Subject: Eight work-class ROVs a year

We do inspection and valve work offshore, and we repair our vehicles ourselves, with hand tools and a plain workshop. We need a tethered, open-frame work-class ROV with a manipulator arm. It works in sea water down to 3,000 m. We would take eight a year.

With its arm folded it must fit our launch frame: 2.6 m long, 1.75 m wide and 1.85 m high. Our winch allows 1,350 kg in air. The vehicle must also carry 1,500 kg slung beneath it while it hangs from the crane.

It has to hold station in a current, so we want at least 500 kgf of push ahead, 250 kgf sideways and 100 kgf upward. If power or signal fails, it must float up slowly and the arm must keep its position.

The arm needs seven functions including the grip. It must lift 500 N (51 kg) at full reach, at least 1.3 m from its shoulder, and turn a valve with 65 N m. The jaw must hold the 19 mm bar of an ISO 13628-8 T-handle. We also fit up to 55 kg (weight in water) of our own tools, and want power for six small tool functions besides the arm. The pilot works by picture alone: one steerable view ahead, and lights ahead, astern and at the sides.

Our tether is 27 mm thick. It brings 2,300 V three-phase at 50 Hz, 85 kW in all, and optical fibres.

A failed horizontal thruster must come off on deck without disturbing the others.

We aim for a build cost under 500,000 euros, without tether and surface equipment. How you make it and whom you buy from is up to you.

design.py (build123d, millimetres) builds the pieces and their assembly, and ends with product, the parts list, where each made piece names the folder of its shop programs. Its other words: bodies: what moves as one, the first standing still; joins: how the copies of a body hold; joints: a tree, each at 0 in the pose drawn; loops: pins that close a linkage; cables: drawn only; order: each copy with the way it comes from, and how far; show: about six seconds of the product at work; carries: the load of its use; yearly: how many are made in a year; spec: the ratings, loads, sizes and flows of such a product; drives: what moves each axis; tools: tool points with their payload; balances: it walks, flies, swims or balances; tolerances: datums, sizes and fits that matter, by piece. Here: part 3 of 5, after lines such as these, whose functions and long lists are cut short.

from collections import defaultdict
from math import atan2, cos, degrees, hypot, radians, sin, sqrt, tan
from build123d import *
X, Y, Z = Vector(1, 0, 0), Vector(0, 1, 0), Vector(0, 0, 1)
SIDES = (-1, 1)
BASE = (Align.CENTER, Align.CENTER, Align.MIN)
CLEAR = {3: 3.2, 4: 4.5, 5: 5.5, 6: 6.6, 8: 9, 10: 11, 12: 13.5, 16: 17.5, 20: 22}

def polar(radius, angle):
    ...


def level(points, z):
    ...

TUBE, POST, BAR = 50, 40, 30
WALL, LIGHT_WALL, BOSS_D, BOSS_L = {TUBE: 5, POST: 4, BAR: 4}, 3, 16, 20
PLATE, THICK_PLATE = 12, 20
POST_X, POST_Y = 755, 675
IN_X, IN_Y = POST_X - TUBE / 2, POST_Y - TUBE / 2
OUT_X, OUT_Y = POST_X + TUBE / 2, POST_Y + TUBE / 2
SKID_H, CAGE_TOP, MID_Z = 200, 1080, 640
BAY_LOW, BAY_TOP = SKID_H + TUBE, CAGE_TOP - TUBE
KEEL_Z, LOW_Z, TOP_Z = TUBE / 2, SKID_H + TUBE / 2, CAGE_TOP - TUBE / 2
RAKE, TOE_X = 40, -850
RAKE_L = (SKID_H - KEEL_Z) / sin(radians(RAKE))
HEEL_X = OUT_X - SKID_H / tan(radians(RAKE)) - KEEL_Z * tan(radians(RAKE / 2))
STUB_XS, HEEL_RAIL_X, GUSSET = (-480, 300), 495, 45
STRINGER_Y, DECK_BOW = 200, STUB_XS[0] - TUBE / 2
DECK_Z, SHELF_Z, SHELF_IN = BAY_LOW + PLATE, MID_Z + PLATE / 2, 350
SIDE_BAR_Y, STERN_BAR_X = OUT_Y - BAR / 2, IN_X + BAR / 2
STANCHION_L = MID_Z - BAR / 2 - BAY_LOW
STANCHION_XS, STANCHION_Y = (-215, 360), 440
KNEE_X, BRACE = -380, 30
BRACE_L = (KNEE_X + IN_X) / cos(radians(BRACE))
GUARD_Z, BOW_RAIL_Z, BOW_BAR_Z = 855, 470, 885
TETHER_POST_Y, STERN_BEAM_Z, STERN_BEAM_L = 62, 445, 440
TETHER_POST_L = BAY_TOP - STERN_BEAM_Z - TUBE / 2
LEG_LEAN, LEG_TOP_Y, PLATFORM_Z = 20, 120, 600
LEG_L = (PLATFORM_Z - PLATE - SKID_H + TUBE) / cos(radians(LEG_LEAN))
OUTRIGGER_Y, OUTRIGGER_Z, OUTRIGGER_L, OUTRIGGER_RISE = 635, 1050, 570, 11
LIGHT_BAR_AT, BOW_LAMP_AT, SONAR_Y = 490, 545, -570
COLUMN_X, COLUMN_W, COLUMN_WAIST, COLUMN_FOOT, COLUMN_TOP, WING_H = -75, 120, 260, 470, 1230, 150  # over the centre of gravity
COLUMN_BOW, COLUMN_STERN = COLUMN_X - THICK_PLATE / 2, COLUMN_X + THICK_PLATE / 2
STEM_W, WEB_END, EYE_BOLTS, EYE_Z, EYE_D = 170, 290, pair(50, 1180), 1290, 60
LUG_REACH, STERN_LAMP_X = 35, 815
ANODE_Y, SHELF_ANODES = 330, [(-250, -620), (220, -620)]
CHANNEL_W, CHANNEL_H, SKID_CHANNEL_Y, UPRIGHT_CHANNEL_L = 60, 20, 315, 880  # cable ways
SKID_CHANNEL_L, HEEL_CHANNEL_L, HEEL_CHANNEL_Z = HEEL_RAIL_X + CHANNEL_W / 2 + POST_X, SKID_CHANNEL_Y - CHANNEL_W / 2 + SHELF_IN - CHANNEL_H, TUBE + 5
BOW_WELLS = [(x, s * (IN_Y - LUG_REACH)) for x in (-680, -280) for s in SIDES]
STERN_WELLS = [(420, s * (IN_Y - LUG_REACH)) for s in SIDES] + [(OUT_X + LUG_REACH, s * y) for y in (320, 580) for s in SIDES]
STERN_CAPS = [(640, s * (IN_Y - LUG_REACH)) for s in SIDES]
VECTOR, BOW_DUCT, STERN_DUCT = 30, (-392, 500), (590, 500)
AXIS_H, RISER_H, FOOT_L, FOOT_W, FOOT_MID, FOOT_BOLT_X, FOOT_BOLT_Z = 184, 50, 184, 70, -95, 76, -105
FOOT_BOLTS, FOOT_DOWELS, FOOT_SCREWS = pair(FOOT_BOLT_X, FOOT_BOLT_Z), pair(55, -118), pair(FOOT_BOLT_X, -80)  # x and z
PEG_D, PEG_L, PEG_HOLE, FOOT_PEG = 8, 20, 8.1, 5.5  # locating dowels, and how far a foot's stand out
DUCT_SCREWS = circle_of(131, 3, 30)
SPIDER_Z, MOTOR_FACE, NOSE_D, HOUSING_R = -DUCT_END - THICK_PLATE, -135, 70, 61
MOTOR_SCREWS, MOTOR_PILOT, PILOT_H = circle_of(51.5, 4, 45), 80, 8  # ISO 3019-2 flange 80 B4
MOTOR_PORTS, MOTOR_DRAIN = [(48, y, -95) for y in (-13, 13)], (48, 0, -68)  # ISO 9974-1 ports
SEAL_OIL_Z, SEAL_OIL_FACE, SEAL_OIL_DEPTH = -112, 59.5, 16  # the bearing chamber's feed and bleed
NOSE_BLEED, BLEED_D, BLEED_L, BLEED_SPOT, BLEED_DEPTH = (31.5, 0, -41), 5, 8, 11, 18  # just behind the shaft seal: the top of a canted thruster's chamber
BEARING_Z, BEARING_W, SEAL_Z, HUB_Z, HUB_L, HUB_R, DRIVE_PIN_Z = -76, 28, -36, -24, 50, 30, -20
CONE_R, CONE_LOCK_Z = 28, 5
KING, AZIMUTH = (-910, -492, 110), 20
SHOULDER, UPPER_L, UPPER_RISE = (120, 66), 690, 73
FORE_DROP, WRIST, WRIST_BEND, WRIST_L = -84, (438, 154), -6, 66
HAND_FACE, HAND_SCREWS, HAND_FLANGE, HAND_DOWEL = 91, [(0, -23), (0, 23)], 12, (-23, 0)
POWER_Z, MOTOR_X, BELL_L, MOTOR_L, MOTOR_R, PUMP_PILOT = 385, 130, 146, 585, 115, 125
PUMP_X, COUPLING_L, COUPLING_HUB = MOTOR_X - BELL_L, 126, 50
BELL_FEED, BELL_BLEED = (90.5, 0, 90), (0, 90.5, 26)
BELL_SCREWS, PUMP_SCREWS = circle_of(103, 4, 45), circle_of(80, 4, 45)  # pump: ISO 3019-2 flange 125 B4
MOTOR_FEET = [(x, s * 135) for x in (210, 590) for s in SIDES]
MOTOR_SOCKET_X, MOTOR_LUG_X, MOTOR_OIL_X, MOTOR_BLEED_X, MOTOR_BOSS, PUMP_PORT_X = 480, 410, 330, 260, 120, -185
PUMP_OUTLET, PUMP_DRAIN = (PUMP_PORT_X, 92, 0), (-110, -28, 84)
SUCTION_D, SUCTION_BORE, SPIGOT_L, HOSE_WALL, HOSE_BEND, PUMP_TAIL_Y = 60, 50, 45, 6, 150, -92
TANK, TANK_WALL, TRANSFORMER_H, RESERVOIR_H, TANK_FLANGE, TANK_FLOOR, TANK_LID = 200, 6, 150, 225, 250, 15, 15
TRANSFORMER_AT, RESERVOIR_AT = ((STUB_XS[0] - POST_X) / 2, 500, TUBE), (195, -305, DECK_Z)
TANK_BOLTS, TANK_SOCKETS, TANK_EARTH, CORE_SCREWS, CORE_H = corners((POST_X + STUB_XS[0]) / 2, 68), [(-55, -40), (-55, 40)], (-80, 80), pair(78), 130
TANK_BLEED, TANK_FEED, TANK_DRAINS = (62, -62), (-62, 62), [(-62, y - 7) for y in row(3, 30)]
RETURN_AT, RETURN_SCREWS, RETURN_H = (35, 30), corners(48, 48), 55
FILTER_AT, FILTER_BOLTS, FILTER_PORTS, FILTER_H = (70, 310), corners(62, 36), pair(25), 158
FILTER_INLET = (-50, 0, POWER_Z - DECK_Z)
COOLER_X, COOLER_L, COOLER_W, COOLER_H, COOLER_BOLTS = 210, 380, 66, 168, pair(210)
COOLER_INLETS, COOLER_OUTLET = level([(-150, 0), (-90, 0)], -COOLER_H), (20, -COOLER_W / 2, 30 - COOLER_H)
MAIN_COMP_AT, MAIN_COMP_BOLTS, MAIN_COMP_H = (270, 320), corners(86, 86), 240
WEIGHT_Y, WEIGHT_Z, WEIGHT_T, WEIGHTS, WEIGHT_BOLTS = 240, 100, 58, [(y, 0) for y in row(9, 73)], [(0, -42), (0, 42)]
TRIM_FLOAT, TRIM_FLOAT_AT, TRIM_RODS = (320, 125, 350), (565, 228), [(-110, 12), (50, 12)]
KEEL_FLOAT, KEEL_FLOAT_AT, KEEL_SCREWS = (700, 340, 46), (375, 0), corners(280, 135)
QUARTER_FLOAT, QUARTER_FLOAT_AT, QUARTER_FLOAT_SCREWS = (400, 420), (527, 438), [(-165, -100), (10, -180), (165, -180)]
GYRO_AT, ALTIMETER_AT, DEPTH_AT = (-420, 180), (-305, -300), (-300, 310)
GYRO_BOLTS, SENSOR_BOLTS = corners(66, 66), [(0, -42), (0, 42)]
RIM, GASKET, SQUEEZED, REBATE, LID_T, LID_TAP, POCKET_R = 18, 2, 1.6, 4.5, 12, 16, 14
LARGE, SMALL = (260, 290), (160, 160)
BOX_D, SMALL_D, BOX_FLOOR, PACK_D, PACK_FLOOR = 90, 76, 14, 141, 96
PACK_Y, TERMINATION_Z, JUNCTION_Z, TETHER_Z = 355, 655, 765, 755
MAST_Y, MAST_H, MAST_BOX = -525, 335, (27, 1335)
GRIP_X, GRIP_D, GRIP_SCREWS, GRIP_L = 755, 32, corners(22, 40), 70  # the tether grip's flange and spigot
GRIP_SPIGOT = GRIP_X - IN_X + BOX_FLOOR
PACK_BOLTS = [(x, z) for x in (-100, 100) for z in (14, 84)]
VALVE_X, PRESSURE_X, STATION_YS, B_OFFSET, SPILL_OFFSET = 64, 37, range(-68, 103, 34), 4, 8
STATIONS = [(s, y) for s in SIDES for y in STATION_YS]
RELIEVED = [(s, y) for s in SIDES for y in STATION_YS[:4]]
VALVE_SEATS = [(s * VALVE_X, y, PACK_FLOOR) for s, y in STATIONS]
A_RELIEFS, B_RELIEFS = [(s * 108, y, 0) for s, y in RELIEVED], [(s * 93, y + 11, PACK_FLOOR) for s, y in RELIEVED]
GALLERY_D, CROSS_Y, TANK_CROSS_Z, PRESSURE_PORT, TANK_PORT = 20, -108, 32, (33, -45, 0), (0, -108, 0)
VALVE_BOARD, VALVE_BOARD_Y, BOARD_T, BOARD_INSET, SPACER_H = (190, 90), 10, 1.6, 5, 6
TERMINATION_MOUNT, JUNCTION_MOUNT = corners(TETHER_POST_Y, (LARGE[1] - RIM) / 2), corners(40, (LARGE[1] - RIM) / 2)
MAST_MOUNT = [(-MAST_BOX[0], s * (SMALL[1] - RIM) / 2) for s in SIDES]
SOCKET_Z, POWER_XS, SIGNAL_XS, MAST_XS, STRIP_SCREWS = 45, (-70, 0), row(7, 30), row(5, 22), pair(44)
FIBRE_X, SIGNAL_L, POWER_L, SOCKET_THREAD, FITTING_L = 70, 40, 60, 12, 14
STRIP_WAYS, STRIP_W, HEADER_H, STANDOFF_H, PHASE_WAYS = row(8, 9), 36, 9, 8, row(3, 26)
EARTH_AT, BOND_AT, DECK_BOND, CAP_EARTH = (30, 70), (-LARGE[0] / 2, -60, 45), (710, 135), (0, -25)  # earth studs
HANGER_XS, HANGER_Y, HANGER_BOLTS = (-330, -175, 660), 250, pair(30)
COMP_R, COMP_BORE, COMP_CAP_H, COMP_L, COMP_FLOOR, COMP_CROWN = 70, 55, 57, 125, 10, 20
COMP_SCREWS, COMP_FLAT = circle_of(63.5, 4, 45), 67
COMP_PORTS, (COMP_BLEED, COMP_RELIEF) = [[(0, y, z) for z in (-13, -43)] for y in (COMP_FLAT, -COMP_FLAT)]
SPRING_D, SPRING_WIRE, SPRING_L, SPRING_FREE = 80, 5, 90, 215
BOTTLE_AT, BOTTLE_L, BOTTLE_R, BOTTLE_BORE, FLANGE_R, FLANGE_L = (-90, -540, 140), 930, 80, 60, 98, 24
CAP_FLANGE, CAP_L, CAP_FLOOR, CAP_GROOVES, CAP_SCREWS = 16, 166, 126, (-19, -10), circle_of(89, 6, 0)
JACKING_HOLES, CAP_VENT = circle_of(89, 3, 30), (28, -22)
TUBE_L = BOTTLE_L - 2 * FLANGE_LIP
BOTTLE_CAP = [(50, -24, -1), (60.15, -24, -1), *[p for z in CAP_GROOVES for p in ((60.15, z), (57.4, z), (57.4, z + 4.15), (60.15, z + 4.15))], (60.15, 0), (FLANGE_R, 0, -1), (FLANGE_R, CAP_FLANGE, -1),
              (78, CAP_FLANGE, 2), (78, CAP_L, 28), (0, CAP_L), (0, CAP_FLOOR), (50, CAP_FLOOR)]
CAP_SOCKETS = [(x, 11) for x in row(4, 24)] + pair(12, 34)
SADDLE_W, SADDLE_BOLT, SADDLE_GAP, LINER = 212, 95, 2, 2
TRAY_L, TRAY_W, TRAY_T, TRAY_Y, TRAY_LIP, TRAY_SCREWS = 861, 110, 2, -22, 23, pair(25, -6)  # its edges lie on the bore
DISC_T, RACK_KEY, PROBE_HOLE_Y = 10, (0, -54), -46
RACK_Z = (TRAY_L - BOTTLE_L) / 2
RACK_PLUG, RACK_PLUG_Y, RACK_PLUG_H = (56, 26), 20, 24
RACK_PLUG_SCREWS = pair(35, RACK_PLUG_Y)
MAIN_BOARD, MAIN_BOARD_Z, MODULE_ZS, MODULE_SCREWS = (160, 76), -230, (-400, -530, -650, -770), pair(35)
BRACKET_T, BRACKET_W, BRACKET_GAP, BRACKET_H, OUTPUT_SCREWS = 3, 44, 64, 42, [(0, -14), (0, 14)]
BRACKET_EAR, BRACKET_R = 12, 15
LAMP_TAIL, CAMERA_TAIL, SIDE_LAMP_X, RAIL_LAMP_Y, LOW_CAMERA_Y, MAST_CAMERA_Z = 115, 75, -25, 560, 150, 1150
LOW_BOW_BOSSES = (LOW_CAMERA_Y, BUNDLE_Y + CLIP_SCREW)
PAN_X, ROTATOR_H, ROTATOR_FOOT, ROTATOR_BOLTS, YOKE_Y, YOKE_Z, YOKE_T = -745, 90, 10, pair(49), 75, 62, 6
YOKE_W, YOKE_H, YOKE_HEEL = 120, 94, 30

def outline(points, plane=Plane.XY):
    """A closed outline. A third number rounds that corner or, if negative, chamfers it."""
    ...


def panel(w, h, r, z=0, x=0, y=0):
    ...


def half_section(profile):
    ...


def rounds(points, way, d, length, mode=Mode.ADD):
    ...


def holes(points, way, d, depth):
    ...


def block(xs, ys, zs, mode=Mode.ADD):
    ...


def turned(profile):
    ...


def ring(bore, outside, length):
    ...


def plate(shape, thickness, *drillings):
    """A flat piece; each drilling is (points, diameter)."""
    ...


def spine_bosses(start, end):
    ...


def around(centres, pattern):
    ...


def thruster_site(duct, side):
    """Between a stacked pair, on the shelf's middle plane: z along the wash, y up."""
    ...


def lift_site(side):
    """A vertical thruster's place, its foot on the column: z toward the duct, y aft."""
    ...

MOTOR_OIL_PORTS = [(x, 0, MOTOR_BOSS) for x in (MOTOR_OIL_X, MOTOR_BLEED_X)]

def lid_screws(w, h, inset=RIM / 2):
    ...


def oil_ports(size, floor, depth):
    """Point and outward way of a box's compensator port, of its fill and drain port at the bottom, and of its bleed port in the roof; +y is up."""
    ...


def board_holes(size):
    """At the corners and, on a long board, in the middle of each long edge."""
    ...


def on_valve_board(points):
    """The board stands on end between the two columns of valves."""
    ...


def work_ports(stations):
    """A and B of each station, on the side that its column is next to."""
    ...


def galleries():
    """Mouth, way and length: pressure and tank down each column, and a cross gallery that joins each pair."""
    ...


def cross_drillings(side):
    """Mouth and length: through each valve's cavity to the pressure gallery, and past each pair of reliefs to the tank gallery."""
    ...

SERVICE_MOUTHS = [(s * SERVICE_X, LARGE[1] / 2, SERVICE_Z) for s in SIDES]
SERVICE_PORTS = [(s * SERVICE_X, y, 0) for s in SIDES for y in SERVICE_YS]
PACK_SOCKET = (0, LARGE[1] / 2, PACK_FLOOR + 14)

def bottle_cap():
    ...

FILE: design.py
def make_connector_cap():
    cap = bottle_cap()
    with BuildPart() as part:
        add(cap)
        holes(level([*CAP_SOCKETS, CAP_VENT], CAP_FLOOR), Z, 14, CAP_L - CAP_FLOOR)
        holes([(*CAP_EARTH, CAP_FLOOR)], Z, 5, 12)
    return part.part


def saddle_half(height, radius, hole, depth):
    with BuildPart() as part:
        extrude(outline([(-SADDLE_W / 2, SADDLE_GAP / 2), (SADDLE_W / 2, SADDLE_GAP / 2), (SADDLE_W / 2, height), (-SADDLE_W / 2, height)]), THICK_PLATE)
        if radius:
            Cylinder(radius, THICK_PLATE, align=BASE)
            block((-radius, radius), (-radius, SADDLE_GAP / 2), (0, THICK_PLATE), Mode.SUBTRACT)
        holes([(0, 0, 0)], Z, 2 * (BOTTLE_R + SQUEEZED), THICK_PLATE)
        holes([(s * SADDLE_BOLT, 0, THICK_PLATE / 2) for s in SIDES], Y, hole, depth)
    return part.part


def make_saddle():
    return saddle_half(BOTTLE_AT[2] - TUBE, 0, 8, 28)


def make_saddle_cap():
    return saddle_half(38, 94, CLEAR[8], 38)


def make_saddle_liner():
    return ring(2 * BOTTLE_R, 2 * (BOTTLE_R + LINER), 24)


def make_tray():
    t, top = TRAY_T, TRAY_Y + TRAY_LIP
    section = [(top, 0), (TRAY_Y, 0, 2 * t), (TRAY_Y, -TRAY_L, 2 * t), (top, -TRAY_L), (top, t - TRAY_L), (TRAY_Y + t, t - TRAY_L, t), (TRAY_Y + t, -t, t), (top, -t)]
    with BuildPart() as part:
        extrude(outline(section, Plane.YZ), TRAY_W / 2, both=True)
        holes(level(TRAY_SCREWS, 0), -Z, CLEAR[5], TRAY_L)
        holes([(x, TRAY_Y, MAIN_BOARD_Z + z) for z, x in board_holes(MAIN_BOARD)], Y, 4.2, t)
        holes([(0, TRAY_Y, z + dz) for z in MODULE_ZS for dz, _ in MODULE_SCREWS], Y, CLEAR[4], t)
        holes([(PROBE_HOLE_Y, TRAY_Y, MAIN_BOARD_Z)], Y, 8, t)
    return part.part


def make_tray_disc():
    with BuildPart() as part:
        Cylinder(BOTTLE_BORE - 0.5, DISC_T, align=BASE)
        holes(level(TRAY_SCREWS, 0), Z, 5, DISC_T)
        holes([(*RACK_KEY, 0)], Z, CLEAR[4], DISC_T)
        holes(level(RACK_PLUG_SCREWS, 0), Z, 4, DISC_T)
        extrude(panel(RACK_PLUG[0] + 0.6, RACK_PLUG[1] + 0.6, 6, y=RACK_PLUG_Y), DISC_T, mode=Mode.SUBTRACT)
        extrude(panel(50, 18, 8, y=-36), DISC_T, mode=Mode.SUBTRACT)  # a finger hold
    return part.part


def make_rack_connector():
    with BuildPart() as part:
        extrude(panel(*RACK_PLUG, 6, -DISC_T, y=RACK_PLUG_Y), DISC_T + RACK_PLUG_H)
        extrude(panel(80, 29, 12, y=RACK_PLUG_Y), 3)
        holes(level(RACK_PLUG_SCREWS, 0), Z, CLEAR[4], 3)
    return part.part


def make_controller_board():
    return plate(panel(*MAIN_BOARD, 3), BOARD_T, (board_holes(MAIN_BOARD), CLEAR[3]))


def make_leak_probe():
    return turned([(0, 0), (10, 0), (10, 3), (5, 3), (5, 34), (0, 34)])


def module(length, height):
    with BuildPart() as part:
        extrude(panel(length, 72, 3), height)
        holes(level(MODULE_SCREWS, 0), Z, 4, 12)
    return part.part


# ---------------------------------------------------------------- lamps, cameras and sensors; the camera head and the sensors on the deck

def make_swivel_bracket():
    t, x, top = BRACKET_T, BRACKET_GAP / 2, BRACKET_H + BRACKET_EAR
    section = [(-x - t, top), (-x - t, 0, 2 * t + 1), (x + t, 0, 2 * t + 1), (x + t, top), (x, top), (x, t, t + 1), (-x, t, t + 1), (-x, top)]
    with BuildPart() as part:
        extrude(outline(section, Plane.XZ), BRACKET_W / 2, both=True)
        fillet(part.edges().filter_by(Axis.X).group_by(Axis.Z)[-1], BRACKET_R)
        holes([(-x - t, 0, BRACKET_H)], X, CLEAR[6], 2 * (x + t))
        holes([(0, 0, 0)], Z, CLEAR[8], t)
        holes(level(OUTPUT_SCREWS, 0), Z, CLEAR[6], t)
    return part.part


def optic(tail, front):
    """A pressure housing that looks along z, with a window, two trunnions and a cable boot."""
    with BuildPart() as part:
        revolve(half_section([(0, -tail), (7, -tail), (9, 18 - tail), (30, 18 - tail, 14), (30, front - 12), (33, front - 12), (33, front, -2), (26, front), (24, front - 4), (0, front - 4)]), Axis.Z)
        rounds([(-BRACKET_GAP / 2, 0, 0)], X, 18, BRACKET_GAP)
        for s in SIDES:
            holes([(s * BRACKET_GAP / 2, 0, 0)], X * -s, 6, 10)
    return part.part


def make_lamp():
    return optic(LAMP_TAIL, 40)


def make_camera():
    return optic(CAMERA_TAIL, 50)

def make_rotator():
    with BuildPart() as part:
        extrude(panel(116, 60, 15), ROTATOR_FOOT)
        Cylinder(40, ROTATOR_H - 10, align=BASE)
        holes([(0, 0, 50)], Z, 50.1, 30)
        holes(level(ROTATOR_BOLTS, 0), Z, CLEAR[6], ROTATOR_FOOT)
    return part.part


def make_rotator_output():
    with BuildPart() as part:
        rounds([(0, 0, ROTATOR_H)], -Z, 50, 39.9)
        holes(level(OUTPUT_SCREWS, ROTATOR_H), -Z, 6, 12)
    return part.part


def make_camera_yoke():
    t, top = YOKE_T, YOKE_H
    section = [(-YOKE_HEEL, 0), (YOKE_Y + t, 0, 2.5 * t), (YOKE_Y + t, top), (YOKE_Y, top), (YOKE_Y, t, 1.5 * t), (-YOKE_HEEL, t)]
    with BuildPart() as part:
        extrude(outline(section, Plane.YZ), YOKE_W / 2, both=True)
        holes(level(OUTPUT_SCREWS, 0), Z, CLEAR[6], t)
        holes([(x, YOKE_Y, YOKE_Z) for x, _ in ROTATOR_BOLTS], Y, 6, t)
    return part.part


def make_sonar():
    return turned([(4, 0), (28, 0, -2), (28, 120), (31, 120), (31, 175, 25), (0, 175), (0, 18), (4, 18)])


def make_gyro():
    with BuildPart() as part:
        extrude(panel(156, 156, 14), 8)
        revolve(half_section([(0, 8), (75, 8), (75, 170, 12), (0, 170)]), Axis.Z)
        holes(level(GYRO_BOLTS, 0), Z, CLEAR[8], 8)
    return part.part


def flanged_sensor(d, below):
    with BuildPart() as part:
        extrude(panel(60, 108, 20), 8)
        rounds([(0, 0, -below)], Z, d, 90 + below)
        holes(level(SENSOR_BOLTS, 0), Z, CLEAR[8], 8)
    return part.part


# ---------------------------------------------------------------- standard parts

def cap_screw(d, length):
    head = {3: 5.5, 4: 7, 5: 8.5, 6: 10, 8: 13, 10: 16, 12: 18, 16: 24}[d]
    with BuildPart() as part:
        Cylinder(head / 2, d, align=BASE)
        rounds([(0, 0, 0)], -Z, d, length)
        with BuildSketch(Plane.XY.offset(d)):
            RegularPolygon(0.4 * d, 6, major_radius=False)
        extrude(amount=-0.55 * d, mode=Mode.SUBTRACT)
    return part.part


def button_screw(d, length):
    return turned([(0, -length), (d / 2, -length), (d / 2, 0), (0.875 * d, 0), (0.85 * d, 0.18 * d), (0.36 * d, 0.55 * d), (0.3 * d, 0.55 * d), (0.3 * d, 0.2 * d), (0, 0.2 * d)])


def sunk_screw(d, length):
    return turned([(0, -length), (d / 2, -length), (d / 2, -0.62 * d), (1.12 * d, 0), (0.33 * d, 0), (0.33 * d, -0.44 * d), (0, -0.44 * d)])


def hexagon(d, height):
    with BuildPart() as part:
        with BuildSketch():
            RegularPolygon(0.75 * d, 6, major_radius=False)
        extrude(amount=height)
    return part.part


def hex_bolt(d, length):
    head = hexagon(d, 0.625 * d)
    with BuildPart() as part:
        add(head)
        rounds([(0, 0, 0)], -Z, d, length)
    return part.part


def nut(d, locking=False):
    body = hexagon(d, 0.9 * d)
    with BuildPart() as part:
        add(body)
        if locking:
            Cylinder(0.68 * d, 1.2 * d, align=BASE)
        Hole(d / 2)
    return part.part


def stud(d, length):
    return turned([(0, 0), (d / 2, 0, -0.6), (d / 2, -length, -0.6), (0, -length)])


def dowel(d, length):
    return turned([(0, 0), (d / 2, 0, -d / 10), (d / 2, length, -d / 10), (0, length)])


def o_ring(bore, cord):
    with BuildPart() as part:
        Torus((bore + cord) / 2, cord / 2)
    return part.part


# ---------------------------------------------------------------- where each copy goes, in the order of building

PLACES, BODIES, JOINS = defaultdict(list), defaultdict(list, frame=[]), []
JOINTS, LOOPS, DRIVES = [], [], []
ACROSS, UPRIGHT = Rot(0, 0, 90), Rot(0, -90, 0)
HOIST = (Y * -178, Z * 1200)  # from the middle of the bay, out between spine and shelf


def facing(origin, z_dir, x_dir=None):
    return Plane(origin, x_dir=x_dir, z_dir=z_dir).location


class Bench:
    """A sub-assembly: its own frame, the body that it moves with, and its steps."""

    def __init__(self, frame=Location(), body="frame", steps=None):
        self.frame, self.body, self.steps = frame, body, [] if steps is None else steps

    def at(self, place, body=None):
        """The same steps, seen from another frame."""
        return Bench(self.frame * place, body or self.body, self.steps)

    def aside(self, place=Location(), body=None):
        return Bench(self.frame * place, body or self.body)

    def point(self, *p):
        return (self.frame * Pos(*p)).position

    def way(self, v):
        return self.point(*v) - self.frame.position

    def move(self, copies, *moves):
        """A step; the moves lead from the place outward."""
        path = [self.way(m) for m in moves]
        self.steps.append({"put": copies, "path": path} if len(path) > 1 else {"put": copies, "from": path[0].normalized(), "travel": path[0].length} if path else {"put": copies})

    def copy(self, piece, place=Location(), body=None, **joins):
        PLACES[piece].append(self.frame * place)
        name = f"{piece}-{len(PLACES[piece])}"
        BODIES[body or self.body].append(name)
        for kind, others in joins.items():
            JOINS.extend([name, other, kind] for other in ([others] if isinstance(others, str) else others))
        return name

    def put(self, piece, place=Location(), *moves, body=None, **joins):
        name = self.copy(piece, place, body, **joins)
        self.move([name], *moves)
        return name

    def screw(self, piece, points, out, travel=60, *onward, body=None):
        """Screws, nuts, plugs or connectors whose heads look along out."""
        names = [self.copy(piece, facing(p, out), body) for p in points]
        self.move(names, out * travel, *onward)
        return names

    def take(self, name, group, *moves):
        self.steps.append({"group": name, "steps": group.steps})
        self.move(["@" + name], *moves)

    def joint(self, name, on, moves, at=(0, 0, 0), axis=Z, kind="hinge", **more):
        JOINTS.append({"name": name, "type": kind, "on": on, "moves": moves, "at": self.point(*at), "axis": self.way(axis), **more})


ROV = Bench()


def drive(joint, by, rated, peak, speed, brake=True):
    DRIVES.append({"joint": joint, "by": by, "rated": rated, "peak": peak, "speed": speed, "brake": brake})


def weld_bosses(bench, tube, points, out):
    bench.move([bench.copy("Boss", facing(p, -out), weld=tube) for p in points], out * 30)


def earth_stud(bench, point, out, travel=100):
    for k, piece in enumerate(("Earth lug", "Lock washer", "Screw M5x10")):
        bench.screw(piece, [Vector(point) + out * k], out, travel)


def weld_frame(rov):
    """TIG-welded in a jig, from the keel up."""
    runner, keel_rail = {}, {}
    runner[-1] = rov.put("Runner", Pos((TOE_X + HEEL_X) / 2, -POST_Y, KEEL_Z))
    for x in (-POST_X, *STUB_XS, HEEL_RAIL_X):
        keel_rail[x] = rov.put("Skid rail", Pos(x, 0, KEEL_Z) * ACROSS, Z * 100, weld=runner[-1])
        if x > -POST_X:
            weld_bosses(rov, keel_rail[x], [(x - TUBE / 2, s * ANODE_Y, KEEL_Z) for s in SIDES], -X)
        if x < 0:
            weld_bosses(rov, keel_rail[x], [(x, TRANSFORMER_AT[1] + y, TUBE) for _, y in TANK_BOLTS[:2]], Z)
    runner[1] = rov.put("Runner", Pos((TOE_X + HEEL_X) / 2, POST_Y, KEEL_Z), Y * 100, weld=keel_rail.values())
    skid_channel = rov.put("Skid channel", Pos(-POST_X, SKID_CHANNEL_Y, TUBE), Z * 100, weld=keel_rail.values())
    bow_post, stern_post, low_rail, inner_stubs = {}, {}, {}, {}
    for s in SIDES:
        side = rov.at(Pos(0, s * POST_Y, 0))
        rake = side.put("Rake", Pos(HEEL_X, 0, KEEL_Z) * Rot(0, -RAKE, 0) * Pos(RAKE_L / 2, 0, 0), Y * s * 100, weld=runner[s])
        stubs = [side.put("Stub", Pos(x, 0, (SKID_H + TUBE) / 2) * UPRIGHT, Z * 100, weld=runner[s]) for x in STUB_XS]
        for x, stub in zip(STUB_XS, stubs):
            for d in SIDES:
                side.put("Gusset", facing((x + d * TUBE / 2, s * 12 + d * 3, TUBE), Y * -d, X * d), Y * s * 100, weld=[stub, runner[s]])
        inner_stubs[s] = [rov.put("Stub", Pos(x, s * STRINGER_Y, (SKID_H + TUBE) / 2) * UPRIGHT, Z * 100, weld=keel_rail[x]) for x in STUB_XS]
        bow_post[s] = side.put("Bow post", Pos(-POST_X, 0, (CAGE_TOP + TUBE) / 2) * UPRIGHT, Z * 100, weld=runner[s])
        stern_post[s] = side.put("Stern post", Pos(POST_X, 0, (CAGE_TOP + SKID_H) / 2) * Rot(0, 0, 180) * UPRIGHT, Z * 100, weld=rake)
        low_rail[s] = side.put("Side rail", Pos(0, 0, LOW_Z), Y * s * 100, weld=[bow_post[s], stern_post[s], *stubs])
    low_bow = rov.put("Low bow rail", Pos(-POST_X, 0, LOW_Z - TUBE) * ACROSS, X * -100, weld=bow_post.values())
    mid_bow = rov.put("Cross rail", Pos(-POST_X, 0, BOW_RAIL_Z) * ACROSS, X * -100, weld=bow_post.values())
    rov.put("Bow bar", Pos(-POST_X, 0, BOW_BAR_Z) * ACROSS, X * -100, weld=bow_post.values())
    low_stern = rov.put("Cross rail", Pos(POST_X, 0, LOW_Z) * ACROSS, X * 100, weld=stern_post.values())
    rov.put("Arm pad", facing((-OUT_X - THICK_PLATE, *KING[1:]), X, Y), X * -100, weld=[low_bow, keel_rail[-POST_X]])
    rov.put("Ballast plate", BALLAST, X * -100, weld=[low_bow, keel_rail[-POST_X]])
    weld_bosses(rov, low_bow, [(-POST_X, y, SKID_H) for y in LOW_BOW_BOSSES], Z)
    legs = [rov.put("Raked leg", Pos(TUBE - POST_X, s * LEG_TOP_Y, PLATFORM_Z - PLATE) * Rot(0, 0, 90 * s) * Rot(0, 90 - LEG_LEAN, 0) * Pos(LEG_L / 2, 0, 0), X * 100, weld=[low_bow, mid_bow]) for s in SIDES]
    rov.put("Camera platform", Pos(PAN_X, 0, PLATFORM_Z - PLATE), Z * 100, weld=legs)
    stringers = [rov.put("Stringer", Pos((IN_X + DECK_BOW) / 2, s * STRINGER_Y, LOW_Z), Z * 100, weld=[low_stern, *inner_stubs[s]]) for s in SIDES]
    for x in STUB_XS:
        rov.put("Saddle", facing((x + THICK_PLATE / 2, *BOTTLE_AT[1:]), -X, Y), Z * 300, weld=keel_rail[x])
    deck = rov.put("Deck", Pos(0, 0, BAY_LOW), Z * 900, weld=stringers)
    for s, stringer in zip(SIDES, stringers):
        rov.put("Sling lug", facing((COLUMN_X, s * (STRINGER_Y - TUBE / 2), BAY_LOW), Y * -s, X * s), Z * -120, weld=[stringer, deck])
    top_bow = rov.put("Top bow rail", Pos(-POST_X, 0, TOP_Z) * ACROSS, Z * 100, weld=bow_post.values())
    top_stern = rov.put("Cross rail", Pos(POST_X, 0, TOP_Z) * ACROSS, Z * 100, weld=stern_post.values())
    weld_bosses(rov, top_bow, [(-POST_X, s * RAIL_LAMP_Y, BAY_TOP) for s in SIDES], -Z)
    low, high = BAY_LOW + STANCHION_L / 2, BAY_TOP - STANCHION_L / 2
    tether_posts, outriggers, top_rail, shelf = [], [], {}, {}
    for s in SIDES:
        side, out = rov.at(Pos(0, s * SIDE_BAR_Y, 0)), Y * s * 100
        top_rail[s] = rov.put("Top side rail", Pos(0, s * POST_Y, TOP_Z), out, weld=[bow_post[s], stern_post[s]])
        weld_bosses(rov, top_rail[s], [(SIDE_LAMP_X, s * OUT_Y, TOP_Z)], Y * s)
        props = [side.put("Stanchion", Pos(x, 0, low) * UPRIGHT, out, weld=low_rail[s]) for x in STANCHION_XS]
        mid = side.put("Mid rail", Pos((IN_X + KNEE_X) / 2, 0, MID_Z), out, weld=[stern_post[s], *props])
        side.put("Brace", Pos(KNEE_X, 0, MID_Z) * Rot(0, -BRACE, 0) * Pos(-BRACE_L / 2, 0, 0), out, weld=[mid, bow_post[s]])
        upper = side.put("Stanchion", Pos(STANCHION_XS[1], 0, high) * UPRIGHT, out, weld=[mid, top_rail[s]])
        side.put("Guard rail", Pos((IN_X + STANCHION_XS[1] + BAR / 2) / 2, 0, GUARD_Z), out, weld=[upper, stern_post[s]])
        stern = rov.at(Pos(STERN_BAR_X, 0, 0))
        tether_posts.append(stern.put("Tether post", Pos((POST - BAR) / 2, s * TETHER_POST_Y, BAY_TOP - TETHER_POST_L / 2) * UPRIGHT, X * 100, weld=top_stern))
        stern_mid = stern.put("Stern mid rail", Pos(0, s * (IN_Y + TETHER_POST_Y + POST / 2) / 2, MID_Z) * ACROSS, X * 100, weld=[tether_posts[-1], stern_post[s]])
        for z, rail in ((low, low_stern), (high, top_stern)):
            stern.put("Stanchion", Pos(0, s * STANCHION_Y, z) * UPRIGHT, X * 100, weld=[stern_mid, rail])
        shelf[s] = rov.put("Shelf", Pos(0, 0, MID_Z) * Rot(90 + 90 * s, 0, 0) * Pos(0, 0, -PLATE / 2), Y * -s * 100, Z * 800, weld=[mid, stern_mid])
        rov.put("Riser", thruster_site(STERN_DUCT, s) * facing((0, -PLATE / 2 - RISER_H, FOOT_MID), Y, X), Z * -30, Y * s * 500, weld=shelf[s])
        outriggers.append(rov.put("Outrigger", OUTRIGGERS * Pos(OUTRIGGER_L / 2, s * OUTRIGGER_Y, 0), X * -100, weld=top_bow))
        weld_bosses(rov.at(OUTRIGGERS), outriggers[-1], [(BOW_LAMP_AT, s * OUTRIGGER_Y, BAR / 2)], Z)
    column = rov.put("Lift column", facing((COLUMN_BOW, 0, 0), X, Y), Z * 900, weld=[deck, *top_rail.values()])
    for s in SIDES:
        rov.put("Shelf beam", Pos(COLUMN_X, s * (SHELF_IN + COLUMN_WAIST / 2) / 2, MID_Z) * ACROSS, X * 100, Z * 800, weld=[shelf[s], column])
    rov.put("Stern beam", Pos(POST_X, 0, STERN_BEAM_Z) * ACROSS, X * 100, weld=tether_posts)
    rov.put("Tether plate", facing((GRIP_X, 0, TETHER_Z), -X, Y), X * 100, weld=tether_posts)
    upright_channel = rov.put("Upright channel", UPRIGHT_CHANNEL, Y * 10, Z * 1100, weld=[keel_rail[HEEL_RAIL_X], shelf[-1]])
    rov.put("Heel channel", Pos(HEEL_RAIL_X, CHANNEL_H - SHELF_IN, HEEL_CHANNEL_Z) * ACROSS, X * 400, weld=[skid_channel, upright_channel])
    rov.put("Light bar", OUTRIGGERS * Pos(LIGHT_BAR_AT, 0, 0) * Rot(0, 0, -90), Z * 100, weld=outriggers)
    for piece, start, end, rail in (("Bow spine", -IN_X, COLUMN_BOW, top_bow), ("Stern spine", COLUMN_STERN, IN_X, top_stern)):
        tube = rov.put(piece, Pos((start + end) / 2, 0, TOP_Z), Z * 400, weld=[rail, column])
        weld_bosses(rov, tube, [(x, 0, BAY_TOP) for x in spine_bosses(start, end)], -Z)
    beam = rov.put("Mast beam", Pos((COLUMN_STERN + TUBE / 2) / 2, MAST_Y, TOP_Z), Z * 400, weld=column)
    rov.put("Stem web", facing((0, PLATE / 2, 0), -Y, X), Z * 400, weld=[tube, column])
    mast = rov.put("Mast", Pos(0, MAST_Y, CAGE_TOP + MAST_H / 2) * Rot(0, 0, 180) * UPRIGHT, Z * 400, weld=beam)
    weld_bosses(rov, mast, [(TUBE / 2, MAST_Y, MAST_CAMERA_Z)], X)
    for x, y in BOW_WELLS + STERN_WELLS + STERN_CAPS:
        s = 1 if y > 0 else -1
        turn, rail = (0, top_stern) if x > OUT_X else (-90 * s, top_rail[s])
        rov.put("Float lug", Pos(x, y, CAGE_TOP - THICK_PLATE) * Rot(0, 0, turn) * Pos(-LUG_REACH, 0, 0), Z * 400, weld=rail)
    rov.put("Lamp lug", Pos(OUT_X, 0, BAY_TOP), X * 100, weld=top_stern)


BALLAST = facing((-OUT_X, WEIGHT_Y, WEIGHT_Z), -X, Y)
UPRIGHT_CHANNEL = facing((HEEL_RAIL_X, -SHELF_IN, TUBE), Y, Z)
OUTRIGGERS = Pos(-OUT_X, 0, OUTRIGGER_Z) * Rot(0, 0, 180) * Rot(0, -OUTRIGGER_RISE, 0)


def fit_eye_and_anodes(rov):
    for s in SIDES:
        rov.put("Eye cheek", facing((COLUMN_X + s * THICK_PLATE / 2, 0, 0), X * s, Y * s), Z * 300)
    grip = THICK_PLATE / 2 + PLATE
    rov.screw("Bolt M20x70", [(COLUMN_X + grip, y, z) for y, z in EYE_BOLTS], X, 100)
    rov.screw("Lock nut M20", [(COLUMN_X - grip, y, z) for y, z in EYE_BOLTS], -X)
    sites = [facing((x - TUBE / 2, s * ANODE_Y, KEEL_Z), -X, Y) for x in (*STUB_XS, HEEL_RAIL_X) for s in SIDES]
    for site in sites + [Pos(x, s * y, SHELF_Z) for x, y in SHELF_ANODES for s in SIDES]:
        rov.at(site).put("Anode", Pos(), Z * 60)
        rov.at(site).screw("Screw M8x25", [(0, 0, 13)], Z)


BOTTLE = facing(BOTTLE_AT, X, Y)
STERN_CAP = BOTTLE * Pos(0, 0, BOTTLE_L / 2)
RACK = facing((0, TRAY_Y, RACK_Z), Y, Z)


def fit_bottle(rov):
    bottle = Bench(BOTTLE)
    tube = bottle.put("Bottle tube", Pos(0, 0, -TUBE_L / 2))
    ends = [bottle.at(Rot(0, turn, 0) * Pos(0, 0, BOTTLE_L / 2)) for turn in (180, 0)]
    for end in ends:
        end.put("Bottle flange", Pos(0, 0, -FLANGE_L), Z * 100, glue=tube)  # the sea presses the cap on the tube; the vent valve keeps the pull on this joint under 1 kN
    for x in STUB_XS:
        bottle.steps.append({"put": [bottle.copy("Saddle liner", Pos(0, 0, x - BOTTLE_AT[0] - 12), glue=tube)], "in_place": "wound"})
    for end, piece in zip(ends, ("Blind cap", "Connector cap")):
        cap = end.aside()
        cap.put(piece)
        for z in reversed(CAP_GROOVES):
            cap.put("Cap seal", Pos(0, 0, z + 2.1), Z * -40)
        if piece == "Connector cap":
            cap.screw("Fibre connector", level(CAP_SOCKETS[1:2], CAP_L), Z)
            cap.screw("Supply connector", level(CAP_SOCKETS[:1], CAP_L), Z)
            cap.screw("Signal connector", level(CAP_SOCKETS[2:], CAP_L), Z)
            cap.screw("Vent valve", [(*CAP_VENT, CAP_L)], Z)
            earth_stud(cap, (*CAP_EARTH, CAP_FLOOR), -Z, 200)
            end.take("rack", build_rack(end.aside()), Z * BOTTLE_L)
        else:
            cap.put("Rack dowel", Pos(*RACK_KEY, BOTTLE_CAP[0][1] - 8), Z * -30, press=piece + "-1")
        end.take(piece.lower(), cap, Z * 100)
        end.screw("Screw M8x30", level(CAP_SCREWS, CAP_FLANGE), Z)
    rov.take("bottle", bottle, Z * 185, X * -1600)
    for x in STUB_XS:
        rov.put("Saddle cap", facing((x - THICK_PLATE / 2, *BOTTLE_AT[1:]), X, Y), Z * 150, Y * -400)
        rov.screw("Screw M8x60", [(x, BOTTLE_AT[1] + s * SADDLE_BOLT, BOTTLE_AT[2] + 38) for s in SIDES], Z, 150, Y * -400)


def build_rack(rack):
    """It lies keyed between the caps; with the stern cap drawn out on its coiled leads and the one plug pulled, it slides out under the stern rail."""
    tray = rack.put("Tray", Pos(0, 0, RACK_Z))
    for z, s in ((RACK_Z, 1), (RACK_Z - TRAY_L, -1)):
        rack.put("Tray disc", Pos(0, 0, z + (s - 1) * DISC_T / 2), Z * s * 50)
        rack.screw("Screw M5x12", level(TRAY_SCREWS, z - s * TRAY_T), Z * -s)
    rack.put("Rack connector", Pos(0, 0, RACK_Z + DISC_T), Z * 50)
    rack.screw("Screw M4x12", level(RACK_PLUG_SCREWS, RACK_Z + DISC_T + 3), Z)
    shelf = rack.at(RACK)
    posts = around([(MAIN_BOARD_Z, 0)], board_holes(MAIN_BOARD))
    shelf.move([shelf.copy("Standoff", Pos(p), press=tray) for p in posts], Z * -30)
    shelf.put("Controller board", Pos(MAIN_BOARD_Z, 0, STANDOFF_H), Z * 100)
    shelf.screw("Screw M3x8", level(posts, STANDOFF_H + BOARD_T), Z)
    shelf.put("Leak probe", facing((MAIN_BOARD_Z, 0, 0), -Z), Z * -50, glue=tray)
    for piece, x in zip(("Power supply", "Fibre multiplexer", "Insulation monitor", "Lamp relay module"), MODULE_ZS):
        shelf.put(piece, Pos(x, 0, TRAY_T), Z * 100)
        shelf.screw("Screw M4x12", level(around([(x, 0)], MODULE_SCREWS), 0), -Z)
    return rack


TRANSFORMER_TOP, RESERVOIR_TOP = [TANK_FLOOR + height + PLATE + TANK_LID for height in (TRANSFORMER_H, RESERVOIR_H)]


def fit_oil_ports(box, size, floor, depth):
    for piece, (point, out) in zip(("Hose fitting M14", "Port plug", "Port plug"), oil_ports(size, floor, depth)):
        box.screw(piece, [point], out)


def close_lid(box, size, z, gasket, lid, *onward):
    box.put(gasket, Pos(0, 0, z - SQUEEZED), Z * 60, *onward)
    box.put(lid, Pos(0, 0, z), Z * 60, *onward)
    top, washer = z + LID_T, 1.6 if lid == "Clear lid" else 0
    if washer:
        box.screw("Lid washer", level(lid_screws(*size), top), Z, 60, *onward)
    box.screw("Screw M6x25", level(lid_screws(*size), top + washer), Z, 60, *onward)


def weld_tank(site, wall_piece, height):
    tank = Bench(Pos(*site))
    floor = tank.put("Tank floor")
    wall = tank.put(wall_piece, Pos(0, 0, TANK_FLOOR), Z * 60, weld=floor)
    tank.put("Tank flange", Pos(0, 0, TANK_FLOOR + height), Z * 60, weld=wall)
    return tank, wall


def close_tank(tank, piece, top):
    lid = tank.at(Pos(0, 0, top))
    lid.put("Tank gasket", Pos(0, 0, -TANK_LID), Z * 60)
    lid.put(piece, Pos(0, 0, -TANK_LID), Z * 60)
    lid.screw("Screw M6x25", level(lid_screws(TANK_FLANGE, TANK_FLANGE), 0), Z)
    lid.screw("Port plug", [TANK_BLEED], Z)
    return lid


def fit_transformer(rov):
    """Low in the starboard bow, it balances the pump motor, the arm and the bottle."""
    tank, _ = weld_tank(TRANSFORMER_AT, "Transformer wall", TRANSFORMER_H)
    earth_stud(tank, (*TANK_EARTH, TANK_FLOOR), Z, 300)
    tank.put("Transformer", Pos(0, 0, TANK_FLOOR), Z * 300)
    tank.screw("Screw M8x16", level(CORE_SCREWS, TANK_FLOOR + 8), Z, 300)
    lid = close_tank(tank, "Transformer lid", TRANSFORMER_TOP)
    lid.screw("Power connector", TANK_SOCKETS[:1], Z)
    lid.screw("Supply connector", TANK_SOCKETS[1:], Z)  # 110 V has a size and key of its own
    lid.screw("Hose fitting M14", [(0, 0)], Z)
    rov.take("transformer tank", tank, X * 100, Z * 215, Y * -313, HOIST[1])
    rov.at(tank.frame).screw("Bolt M8x25", level(TANK_BOLTS[:2], TANK_FLOOR), Z, 40, Y * -250, X * 130, HOIST[1])
    rov.at(tank.frame).screw("Bolt M8x25", level(TANK_BOLTS[2:], TANK_FLOOR), Z, 40)


PUMP_FACE = ROV.at(Pos(PUMP_X, 0, POWER_Z))
BELL_HOUSING = PUMP_FACE.at(facing((0, 0, 0), X, Y))


def fit_power(rov):
    """Motor and bell housing each have a line from their compensator and a bleed plug on top; the pump's case drains to the reservoir."""
    axis = rov.at(Pos(0, 0, POWER_Z))
    motor = [axis.copy("Pump motor"), axis.copy("Pump motor shaft", body="pump rotor")]
    axis.move(motor, X * -115, *HOIST)
    rov.screw("Screw M12x40", level(MOTOR_FEET, DECK_Z + 28), Z)
    axis.screw("Power connector", [(MOTOR_SOCKET_X, 0, MOTOR_BOSS)], Z)
    axis.screw("Hose fitting M14", MOTOR_OIL_PORTS[:1], Z)
    axis.screw("Port plug", MOTOR_OIL_PORTS[1:], Z)
    axis.put("Bell seal", facing((MOTOR_X - 3.85, 0, 0), X), X * -300, *HOIST)
    axis.put("Coupling", Pos(), X * -300, *HOIST, body="pump rotor", clamp=motor[1])
    axis.put("Bell housing", facing((PUMP_X, 0, 0), X, Y), X * -300, *HOIST)
    axis.screw("Screw M12x35", [(MOTOR_X - 18, y, z) for y, z in BELL_SCREWS], -X, 300, *HOIST)
    pump = PUMP_FACE.aside()
    pump.move([pump.copy("Pump"), pump.copy("Pump shaft", body="pump rotor", clamp="Coupling-1")])
    pump.put("Bell seal", facing((3.85, 0, 0), X), X * 100)
    axis.take("pump", pump, X * -170, *HOIST)
    PUMP_FACE.screw("Screw M12x40", [(-20, y, z) for y, z in PUMP_SCREWS], -X, 280, *HOIST)
    PUMP_FACE.screw("Hose fitting M33", [PUMP_OUTLET], Y)
    PUMP_FACE.screw("Hose fitting M14", [PUMP_DRAIN], -Y)
    BELL_HOUSING.screw("Hose fitting M14", [BELL_FEED], X)
    BELL_HOUSING.screw("Gallery plug", [BELL_BLEED], Y)
    axis.joint("pump", "frame", "pump rotor", axis=X)
    drive("pump", motor, 245, 490, 17580, brake=False)  # 75 kW at 2,930 rpm; 63 cc at 210 bar takes 230 N m

    suction = axis.aside()
    hose = suction.put("Suction hose")
    for point, out in (((PUMP_X + PUMP_PORT_X, PUMP_TAIL_Y - 25, 0), Y), ((RESERVOIR_AT[0] - TANK / 2 - 30, RESERVOIR_AT[1], 0), X)):
        suction.put("Hose clip", facing(point, out, Z), out * 60, clamp=hose)
    axis.take("suction hose", suction, Y * -60, X * 60, Y * -600)
    tank, wall = weld_tank(RESERVOIR_AT, "Reservoir wall", RESERVOIR_H)
    tank.put("Spigot", facing((-TANK / 2, 0, POWER_Z - DECK_Z), -X), X * -60, weld=wall)
    lid = close_tank(tank, "Reservoir lid", RESERVOIR_TOP)
    lid.screw("Hose fitting M14", TANK_DRAINS, Z)
    lid.screw("Hose fitting M22", [TANK_FEED], Z)
    seat = lid.at(Pos(*RETURN_AT))
    seat.put("Filter seal", Pos(0, 0, 1.15), Z * 60)
    seat.put("Return filter", Pos(), Z * 250)
    seat.screw("Screw M6x16", level(RETURN_SCREWS, 8), Z)
    seat.screw("Hose fitting M42", [(0, 0, RETURN_H)], Z)
    rov.take("reservoir", tank, X * 42, Y * -68, X * -50, Y * -600)
    rov.at(tank.frame).screw("Bolt M8x25", level(TANK_BOLTS, TANK_FLOOR), Z, 300, X * -30, Y * -600)

    units = [("Main compensator", MAIN_COMP_AT, MAIN_COMP_BOLTS, (X * -50, Y * 600)), ("Pressure filter", FILTER_AT, FILTER_BOLTS, (Y * 600,)), ("Gyro", GYRO_AT, GYRO_BOLTS, (Z * 1000,)),
             ("Altimeter", ALTIMETER_AT, SENSOR_BOLTS, (Z * 120, Y * 150, Z * 1000)), ("Depth sensor", DEPTH_AT, SENSOR_BOLTS, (Z * 120, Y * -150, Z * 1000))]
    for piece, site, bolts, moves in units:
        rov.put(piece, Pos(*site, DECK_Z), *moves)
        rov.screw("Screw M8x20", level(around([site], bolts), DECK_Z + 8), Z, 260, *(moves if site in (MAIN_COMP_AT, FILTER_AT) else []))
    head = rov.at(Pos(*FILTER_AT, DECK_Z))
    head.screw("Hose fitting M33", [FILTER_INLET], -X)
    head.screw("Hose fitting M27", level(FILTER_PORTS, FILTER_H), Z)
    rov.screw("Hose fitting M22", [(*MAIN_COMP_AT, DECK_Z + MAIN_COMP_H)], Z)
    rov.put("Trim float", Pos(*TRIM_FLOAT_AT, DECK_Z), Y * 57, X * 500)
    ties, top = around([TRIM_FLOAT_AT], TRIM_RODS), DECK_Z + TRIM_FLOAT[2]
    rov.screw("Rod M12x380", level(ties, BAY_LOW + 380), Z, 1000)
    rov.screw("Float washer", level(ties, top), Z)
    rov.screw("Lock nut M12", level(ties, top + 3), Z)


def fit_ballast(rov):
    """It floats level and a little light; a weight comes off for each 7 kg of tools at the bow."""
    under = BAY_LOW - KEEL_FLOAT[2]
    for piece, site, screws in (("Keel float", KEEL_FLOAT_AT, KEEL_SCREWS), ("Quarter float", QUARTER_FLOAT_AT, QUARTER_FLOAT_SCREWS)):
        rov.put(piece, Pos(*site, under), Z * -80, X * 900)
        rov.screw("Wide washer", level(around([site], screws), under), -Z, 60, X * 900)
        rov.screw("Screw M10x60", level(around([site], screws), under - 2.5), -Z, 80, X * 900)
    rack = rov.at(BALLAST * Pos(0, 0, PLATE))
    rack.move([rack.copy("Trim weight", Pos(site)) for site in WEIGHTS], Z * 100)
    rack.screw("Screw M10x70", level(around(WEIGHTS, WEIGHT_BOLTS), WEIGHT_T), Z, 100)


THRUSTERS, SEAL_FEEDS = {}, {}


def build_thruster(name, frame, hand, ports_toward):
    """Bearings, shaft and seal go into the housing; four screws clamp motor, housing and spider. The bearing chamber is filled with oil and bled on top:
    at its plug in a level thruster, at the screw in its nose in a canted one."""
    unit = Bench(frame)
    spider = unit.put("Spider")
    foot = unit.put("Thruster foot", facing((0, -AXIS_H, FOOT_MID), Y, X), Y * -50, weld=spider)
    unit.move([unit.copy("Locating dowel", facing((x, -AXIS_H - FOOT_PEG, z), Y), press=foot) for x, z in FOOT_DOWELS], Y * -30)
    nose = unit.at(Rot(0, 0, 180 if unit.way(X).Z < -0.5 else 0))
    housing = nose.put("Bearing housing", Pos(), Z * -100)
    nose.screw("Bleed screw", [NOSE_BLEED], X, 30)
    below = -Y if unit.way(Y).Z > 0.5 else Y
    for piece, out in (("Hose fitting M14", below), ("Port plug", -below)):
        unit.screw(piece, [out * SEAL_OIL_FACE + Z * SEAL_OIL_Z], out, 30, Z * -100)
    SEAL_FEEDS[name] = unit, below * SEAL_OIL_FACE + Z * SEAL_OIL_Z, below
    unit.put("Shaft seal", Pos(0, 0, SEAL_Z), Z * 40, press=housing)
    unit.move([unit.copy("Bearing outer", Pos(0, 0, BEARING_Z)), unit.copy("Bearing inner", Pos(0, 0, BEARING_Z), name)], Z * -120)
    shaft = unit.put("Propeller shaft", Pos(), Z * -200, body=name)
    unit.put("Bearing spacer", Pos(0, 0, MOTOR_FACE + PILOT_H), Z * -80)
    motor = unit.aside(Pos(0, 0, MOTOR_FACE) * Rot(0, 0, max((0, 90, 180), key=lambda a: unit.way(polar(1, a)).dot(ports_toward))))
    parts = [motor.copy("Thruster motor"), unit.copy("Thruster motor shaft", Pos(0, 0, MOTOR_FACE), name)]
    motor.move(parts)
    motor.put("Motor seal", Pos(0, 0, 3.85), Z * 60)
    unit.take(name + " motor", motor, Z * -80)
    unit.screw("Screw M8x75", level(MOTOR_SCREWS, MOTOR_FACE - 14), -Z, 180)
    ports = unit.at(unit.frame.inverse() * motor.frame)
    ports.screw("Hose fitting M14", [*MOTOR_PORTS, MOTOR_DRAIN], X)
    unit.put("Sleeve seal", Pos(0, 0, -29), Z * 120, body=name)
    unit.put("Ceramic sleeve", Pos(0, 0, BEARING_Z + BEARING_W), Z * 120, body=name)
    unit.put("Drive pin", facing((-20, 0, DRIVE_PIN_Z), X), X * 60, body=name, press=shaft)
    unit.put(f"{hand} propeller", Pos(), Z * 100, body=name)
    unit.put("Cone nut", Pos(0, 0, HUB_Z + HUB_L), Z * 40, body=name)
    unit.screw("Set screw M6x20", [(0, CONE_R, HUB_Z + HUB_L + CONE_LOCK_Z)], Y, body=name)
    unit.put("Duct", Pos(), Z * 180)
    unit.screw("Screw M6x35", level(DUCT_SCREWS, SPIDER_Z), -Z)
    unit.joint(name, "frame", name)
    drive(name, parts, 25, 30, 13200, brake=False)  # 10 cc at 175 and 210 bar; about 145 kgf at 2,200 rpm
    THRUSTERS[name] = motor
    return unit


SIDE_NAMES = {-1: "port", 1: "starboard"}


def screw_foot(rov, thruster, piece, pattern):
    rov.at(thruster.frame).screw(piece, [(x, THICK_PLATE - AXIS_H, z) for x, z in pattern], Y)


def bolt_pair(site, drop):
    """Two bolts clamp both thrusters' feet to the plate between them; with the bolts out, each thruster stays on its own dowels and screw."""
    grip = PLATE / 2 + THICK_PLATE
    site.screw("Screw M12x120" if drop else "Screw M12x70", [(x, grip, z) for x, z in FOOT_BOLTS], Y, 120)
    site.screw("Lock nut M12", [(x, -grip - drop, z) for x, z in FOOT_BOLTS], -Y)


def fit_thrusters(rov):
    offset_y = AXIS_H + PLATE / 2
    for s in SIDES:
        for end, duct, drop in (("bow", BOW_DUCT, 0), ("stern", STERN_DUCT, RISER_H)):
            site, name = rov.at(thruster_site(duct, s)), f"{SIDE_NAMES[s]} {end}"
            hands = ("Left", "Right")[::s]
            lower = build_thruster(f"{name} lower", site.frame * Rot(0, 0, 180) * Pos(0, offset_y + drop, 0), hands[0], Y * -s)
            out = (X * (-450 if drop else 500), Y * s * 500)
            rov.take(f"{name} lower thruster", lower, *([Z * -7, X * -200, Z * 27, X * -250, out[1]] if drop else [Z * -25, *out]))
            screw_foot(rov, lower, "Screw M8x30", FOOT_SCREWS[1:])
            upper = build_thruster(f"{name} upper", site.frame * Pos(0, offset_y, 0), hands[1], Y * -s)
            rov.take(f"{name} upper thruster", upper, Z * 35, *out)
            screw_foot(rov, upper, "Screw M8x30", FOOT_SCREWS[1:])
            bolt_pair(site, drop)


def fit_vertical_thrusters(rov):
    """Their side thrusts cancel, and the stacked pairs trim out their pitch. With the wash that meets the frame counted as lost, they lift 135 kg."""
    for s, hand in zip(SIDES, ("Left", "Right")):
        name = f"{SIDE_NAMES[s]} vertical"
        unit = build_thruster(name, lift_site(s), hand, X)
        rov.take(name + " thruster", unit, X * 35, unit.way(Z) * 150, Z * 500)
        screw_foot(rov, unit, "Screw M12x40", FOOT_BOLTS)


PACKS = {s: Bench(facing((0, s * PACK_Y, SHELF_Z + LARGE[1] / 2), Y * s, X * -s)) for s in SIDES}

TERMINATION = Bench(facing((IN_X, 0, TERMINATION_Z), -X, -Y))
JUNCTION = Bench(facing((COLUMN_BOW, 0, JUNCTION_Z), -X, -Y))
MAST = Bench(facing((MAST_BOX[0], MAST_Y - TUBE / 2, MAST_BOX[1]), -Y, X))
COMPENSATORS = {(x, s): Bench(Pos(x, s * HANGER_Y, BAY_TOP - PLATE) * Rot(0, 0, 90 + 90 * s)) for x in HANGER_XS for s in SIDES}
COOLER = Bench(Pos(COOLER_X, 0, BAY_TOP))
THRUSTER_STATIONS = {"bow upper": (-1, 5), "bow lower": (-1, 4), "vertical": (1, 5), "stern upper": (1, 4), "stern lower": (1, 3)}  # forward or aft column, and row


def thruster_station(side, name):
    end, k = THRUSTER_STATIONS[name]
    return -side * end, STATION_YS[k]


def tool_stations(side):
    """The seven valves that work no thruster; on the port side: azimuth, shoulder, elbow, and the four of wrist and jaw."""
    return [station for station in STATIONS if station not in [thruster_station(side, name) for name in THRUSTER_STATIONS]]


def fit_cartridges(pack, side):
    """Each arm and tool line has a relief to tank: a joint that is forced gives way, and the azimuth cannot overload the links."""
    tools, seats = tool_stations(side), defaultdict(list)
    for station, a, b in zip(RELIEVED, A_RELIEFS, B_RELIEFS):
        for seat, out in ((a, -1), (b, 1)):
            seats["Azimuth relief valve" if side < 0 and station == tools[0] else "Relief valve", out].append(seat)
    for station, seat in zip(STATIONS, VALVE_SEATS):
        seats["Wrist valve" if side < 0 and station in tools[3:] else "Arm valve" if station in tools else "Valve", 1].append(seat)
    for (piece, out), points in seats.items():
        pack.screw(piece, points, Z * out, 120)


def fit_valve_packs(rov):
    """Each pack works the five thrusters of its side; the port one the arm too, the starboard one seven capped tool outlets."""
    for s, pack in PACKS.items():
        manifold = pack.put("Manifold")
        capped = tool_stations(s) if s > 0 else []
        for column in SIDES:
            out = X * column
            pack.move([pack.copy("Drilling plug", facing(Vector(mouth) - out * 0.5, -out), press=manifold) for mouth, _ in cross_drillings(column)], out * 30)
            for piece, stations in (("Port plug", capped), ("Hose fitting M14", [station for station in STATIONS if station not in capped])):
                if stations:
                    pack.screw(piece, work_ports(station for station in stations if station[0] == column), out)
        for mouth, way, _ in galleries():
            pack.screw("Gallery plug", [mouth], -way)
        fit_cartridges(pack, s)
        pack.screw("Hose fitting M27", [PRESSURE_PORT], -Z)
        pack.screw("Hose fitting M33", [TANK_PORT], -Z)
        pack.screw("Hose fitting M14", SERVICE_PORTS, -Z)
        pack.screw("Hose fitting M14", SERVICE_MOUTHS, Y)
        posts = on_valve_board(board_holes(VALVE_BOARD))
        pack.screw("Board spacer", level(posts, PACK_FLOOR), Z)
        pack.put("Valve board", Pos(0, VALVE_BOARD_Y, PACK_FLOOR + SPACER_H) * ACROSS, Z * 80)
        pack.screw("Screw M3x16", level(posts, PACK_FLOOR + SPACER_H + BOARD_T), Z)
        pack.screw("Signal connector", [PACK_SOCKET], Y)
        fit_oil_ports(pack, LARGE, PACK_FLOOR, PACK_D)
        close_lid(pack, LARGE, PACK_D, "Large gasket", "Clear lid")
        rov.take(SIDE_NAMES[s] + " valve pack", pack, Z * 35, Y * s * 500)
        rov.screw("Screw M10x30", [(x, s * (PACK_Y + z), SHELF_Z - PLATE) for x, z in PACK_BOLTS], -Z, 50, Y * s * 500)


def fit_boxes(rov):
    top = LARGE[1] / 2
    for box, piece in ((TERMINATION, "Termination box"), (JUNCTION, "Junction box"), (MAST, "Mast box")):
        box.put(piece)
        box.put("Terminal block" if box is TERMINATION else "Terminal strip", Pos(0, 0, BOX_FLOOR), Z * 100)
        box.screw("Screw M4x12", level(STRIP_SCREWS, BOX_FLOOR + 5), Z, 100)
    earth_stud(TERMINATION, (*EARTH_AT, BOX_FLOOR), Z)
    earth_stud(TERMINATION, BOND_AT, -X)
    earth_stud(rov, (*DECK_BOND, DECK_Z), Z)
    TERMINATION.screw("Power connector", [(x, top, SOCKET_Z) for x in POWER_XS], Y)
    TERMINATION.screw("Fibre connector", [(FIBRE_X, top, SOCKET_Z)], Y)
    for s in SIDES:
        JUNCTION.screw("Signal connector", [(x, s * top, SOCKET_Z) for x in SIGNAL_XS], Y * s)
    MAST.screw("Signal connector", [(x, -SMALL[1] / 2, SOCKET_Z) for x in MAST_XS], -Y)
    for box, size, depth in ((TERMINATION, LARGE, BOX_D), (JUNCTION, LARGE, BOX_D), (MAST, SMALL, SMALL_D)):
        fit_oil_ports(box, size, BOX_FLOOR, depth)
    close_lid(JUNCTION, LARGE, BOX_D, "Large gasket", "Clear lid")
    close_lid(MAST, SMALL, SMALL_D, "Small gasket", "Small lid")
    rov.take("termination box", TERMINATION, X * -5, Z * 150, X * -140, *HOIST)
    rov.at(TERMINATION.frame).screw("Screw M8x20", level(TERMINATION_MOUNT, -WALL[POST]), -Z, 80)
    grip = Bench(facing((GRIP_X, 0, TETHER_Z), X, Y))
    grip.put("Tether grip")
    grip.put("Grip seal", Pos(0, 0, 5.65 - GRIP_SPIGOT), Z * -30)
    rov.take("tether grip", grip, X * 100)
    rov.at(grip.frame).screw("Screw M10x30", level(GRIP_SCREWS, PLATE), Z, 100)
    close_lid(rov.at(TERMINATION.frame), LARGE, BOX_D, "Large gasket", "Clear lid", X * HOIST[0].length, Y * HOIST[1].length)  # once the tether's cores are on their terminals
    rov.take("junction box", JUNCTION, X * -170, *HOIST)
    rov.at(JUNCTION.frame).screw("Screw M8x35", level(JUNCTION_MOUNT, -THICK_PLATE), -Z, 80, X * 187, Y * 900)
    rov.take("mast box", MAST, Y * -250)
    rov.at(MAST.frame).screw("Screw M8x20", level(MAST_MOUNT, -WALL[TUBE]), -Z, 80)


def fit_cooler(rov):
    """All return oil passes it: with the bare tank, packs and motors it sheds 33 kW at 30 K over the sea."""
    COOLER.put("Oil cooler")
    COOLER.screw("Hose fitting M33", COOLER_INLETS, -Z)
    COOLER.screw("Hose fitting M42", [COOLER_OUTLET], -Y)
    rov.take("oil cooler", COOLER, Z * -10, *HOIST)
    rov.at(COOLER.frame).screw("Screw M8x25", level(COOLER_BOLTS, -8), -Z, 200, *HOIST)


def fit_compensators(rov):
    for x in reversed(HANGER_XS):
        rov.put("Hanger", Pos(x, 0, BAY_TOP - PLATE), Z * -20)
        rov.screw("Screw M8x25", level(around([(x, 0)], HANGER_BOLTS), BAY_TOP - PLATE), -Z)
        for s in SIDES:
            unit = COMPENSATORS[x, s]
            body = unit.at(Pos(0, 0, -COMP_CAP_H))
            body.put("Compensator body")
            body.put("Compensator spring", Pos(0, 0, -COMP_CROWN - 10 - SPRING_L), Z * 130)
            body.put("Compensator piston", Pos(0, 0, -COMP_CROWN), Z * 100)
            body.put("Diaphragm", Pos(), Z * 60)
            unit.put("Compensator cap", Pos(), Z * 60)
            unit.screw("Port plug" if (x, s) in ((HANGER_XS[0], 1), (HANGER_XS[2], -1)) else "Hose fitting M14", COMP_PORTS[:1], Y)
            unit.screw("Hose fitting M14", COMP_PORTS[1:], Y)
            unit.screw("Port plug", [COMP_BLEED], -Y)
            unit.screw("Vent valve", [COMP_RELIEF], -Y)
            rov.take(f"compensator {len(PLACES['Diaphragm'])}", unit, Z * -40, X * -140 - Y * s * 20, HOIST[1])
            rov.at(unit.frame).screw("Screw M6x90", level(COMP_SCREWS, PLATE), Z)


ARM_BASE = Bench(Pos(*KING))
TURRET = ARM_BASE.at(Rot(0, 0, 180 + AZIMUTH) * Rot(90, 0, 0), "turret")
UPPER = TURRET.at(Pos(*SHOULDER) * Rot(0, 0, UPPER_RISE), "upper arm")
FORE = UPPER.at(Pos(UPPER_L, 0) * Rot(0, 0, FORE_DROP - UPPER_RISE), "forearm")
KNUCKLE = FORE.at(Pos(*WRIST) * Rot(0, 0, WRIST_BEND), "knuckle")
CUFF = KNUCKLE.at(Pos(WRIST_L, 0) * Rot(90, 0, 0), "cuff")
GRIPPER = CUFF.at(facing((HAND_FACE, 0, 0), X, Y), "hand")
CYLINDERS, STROKES = {}, {}
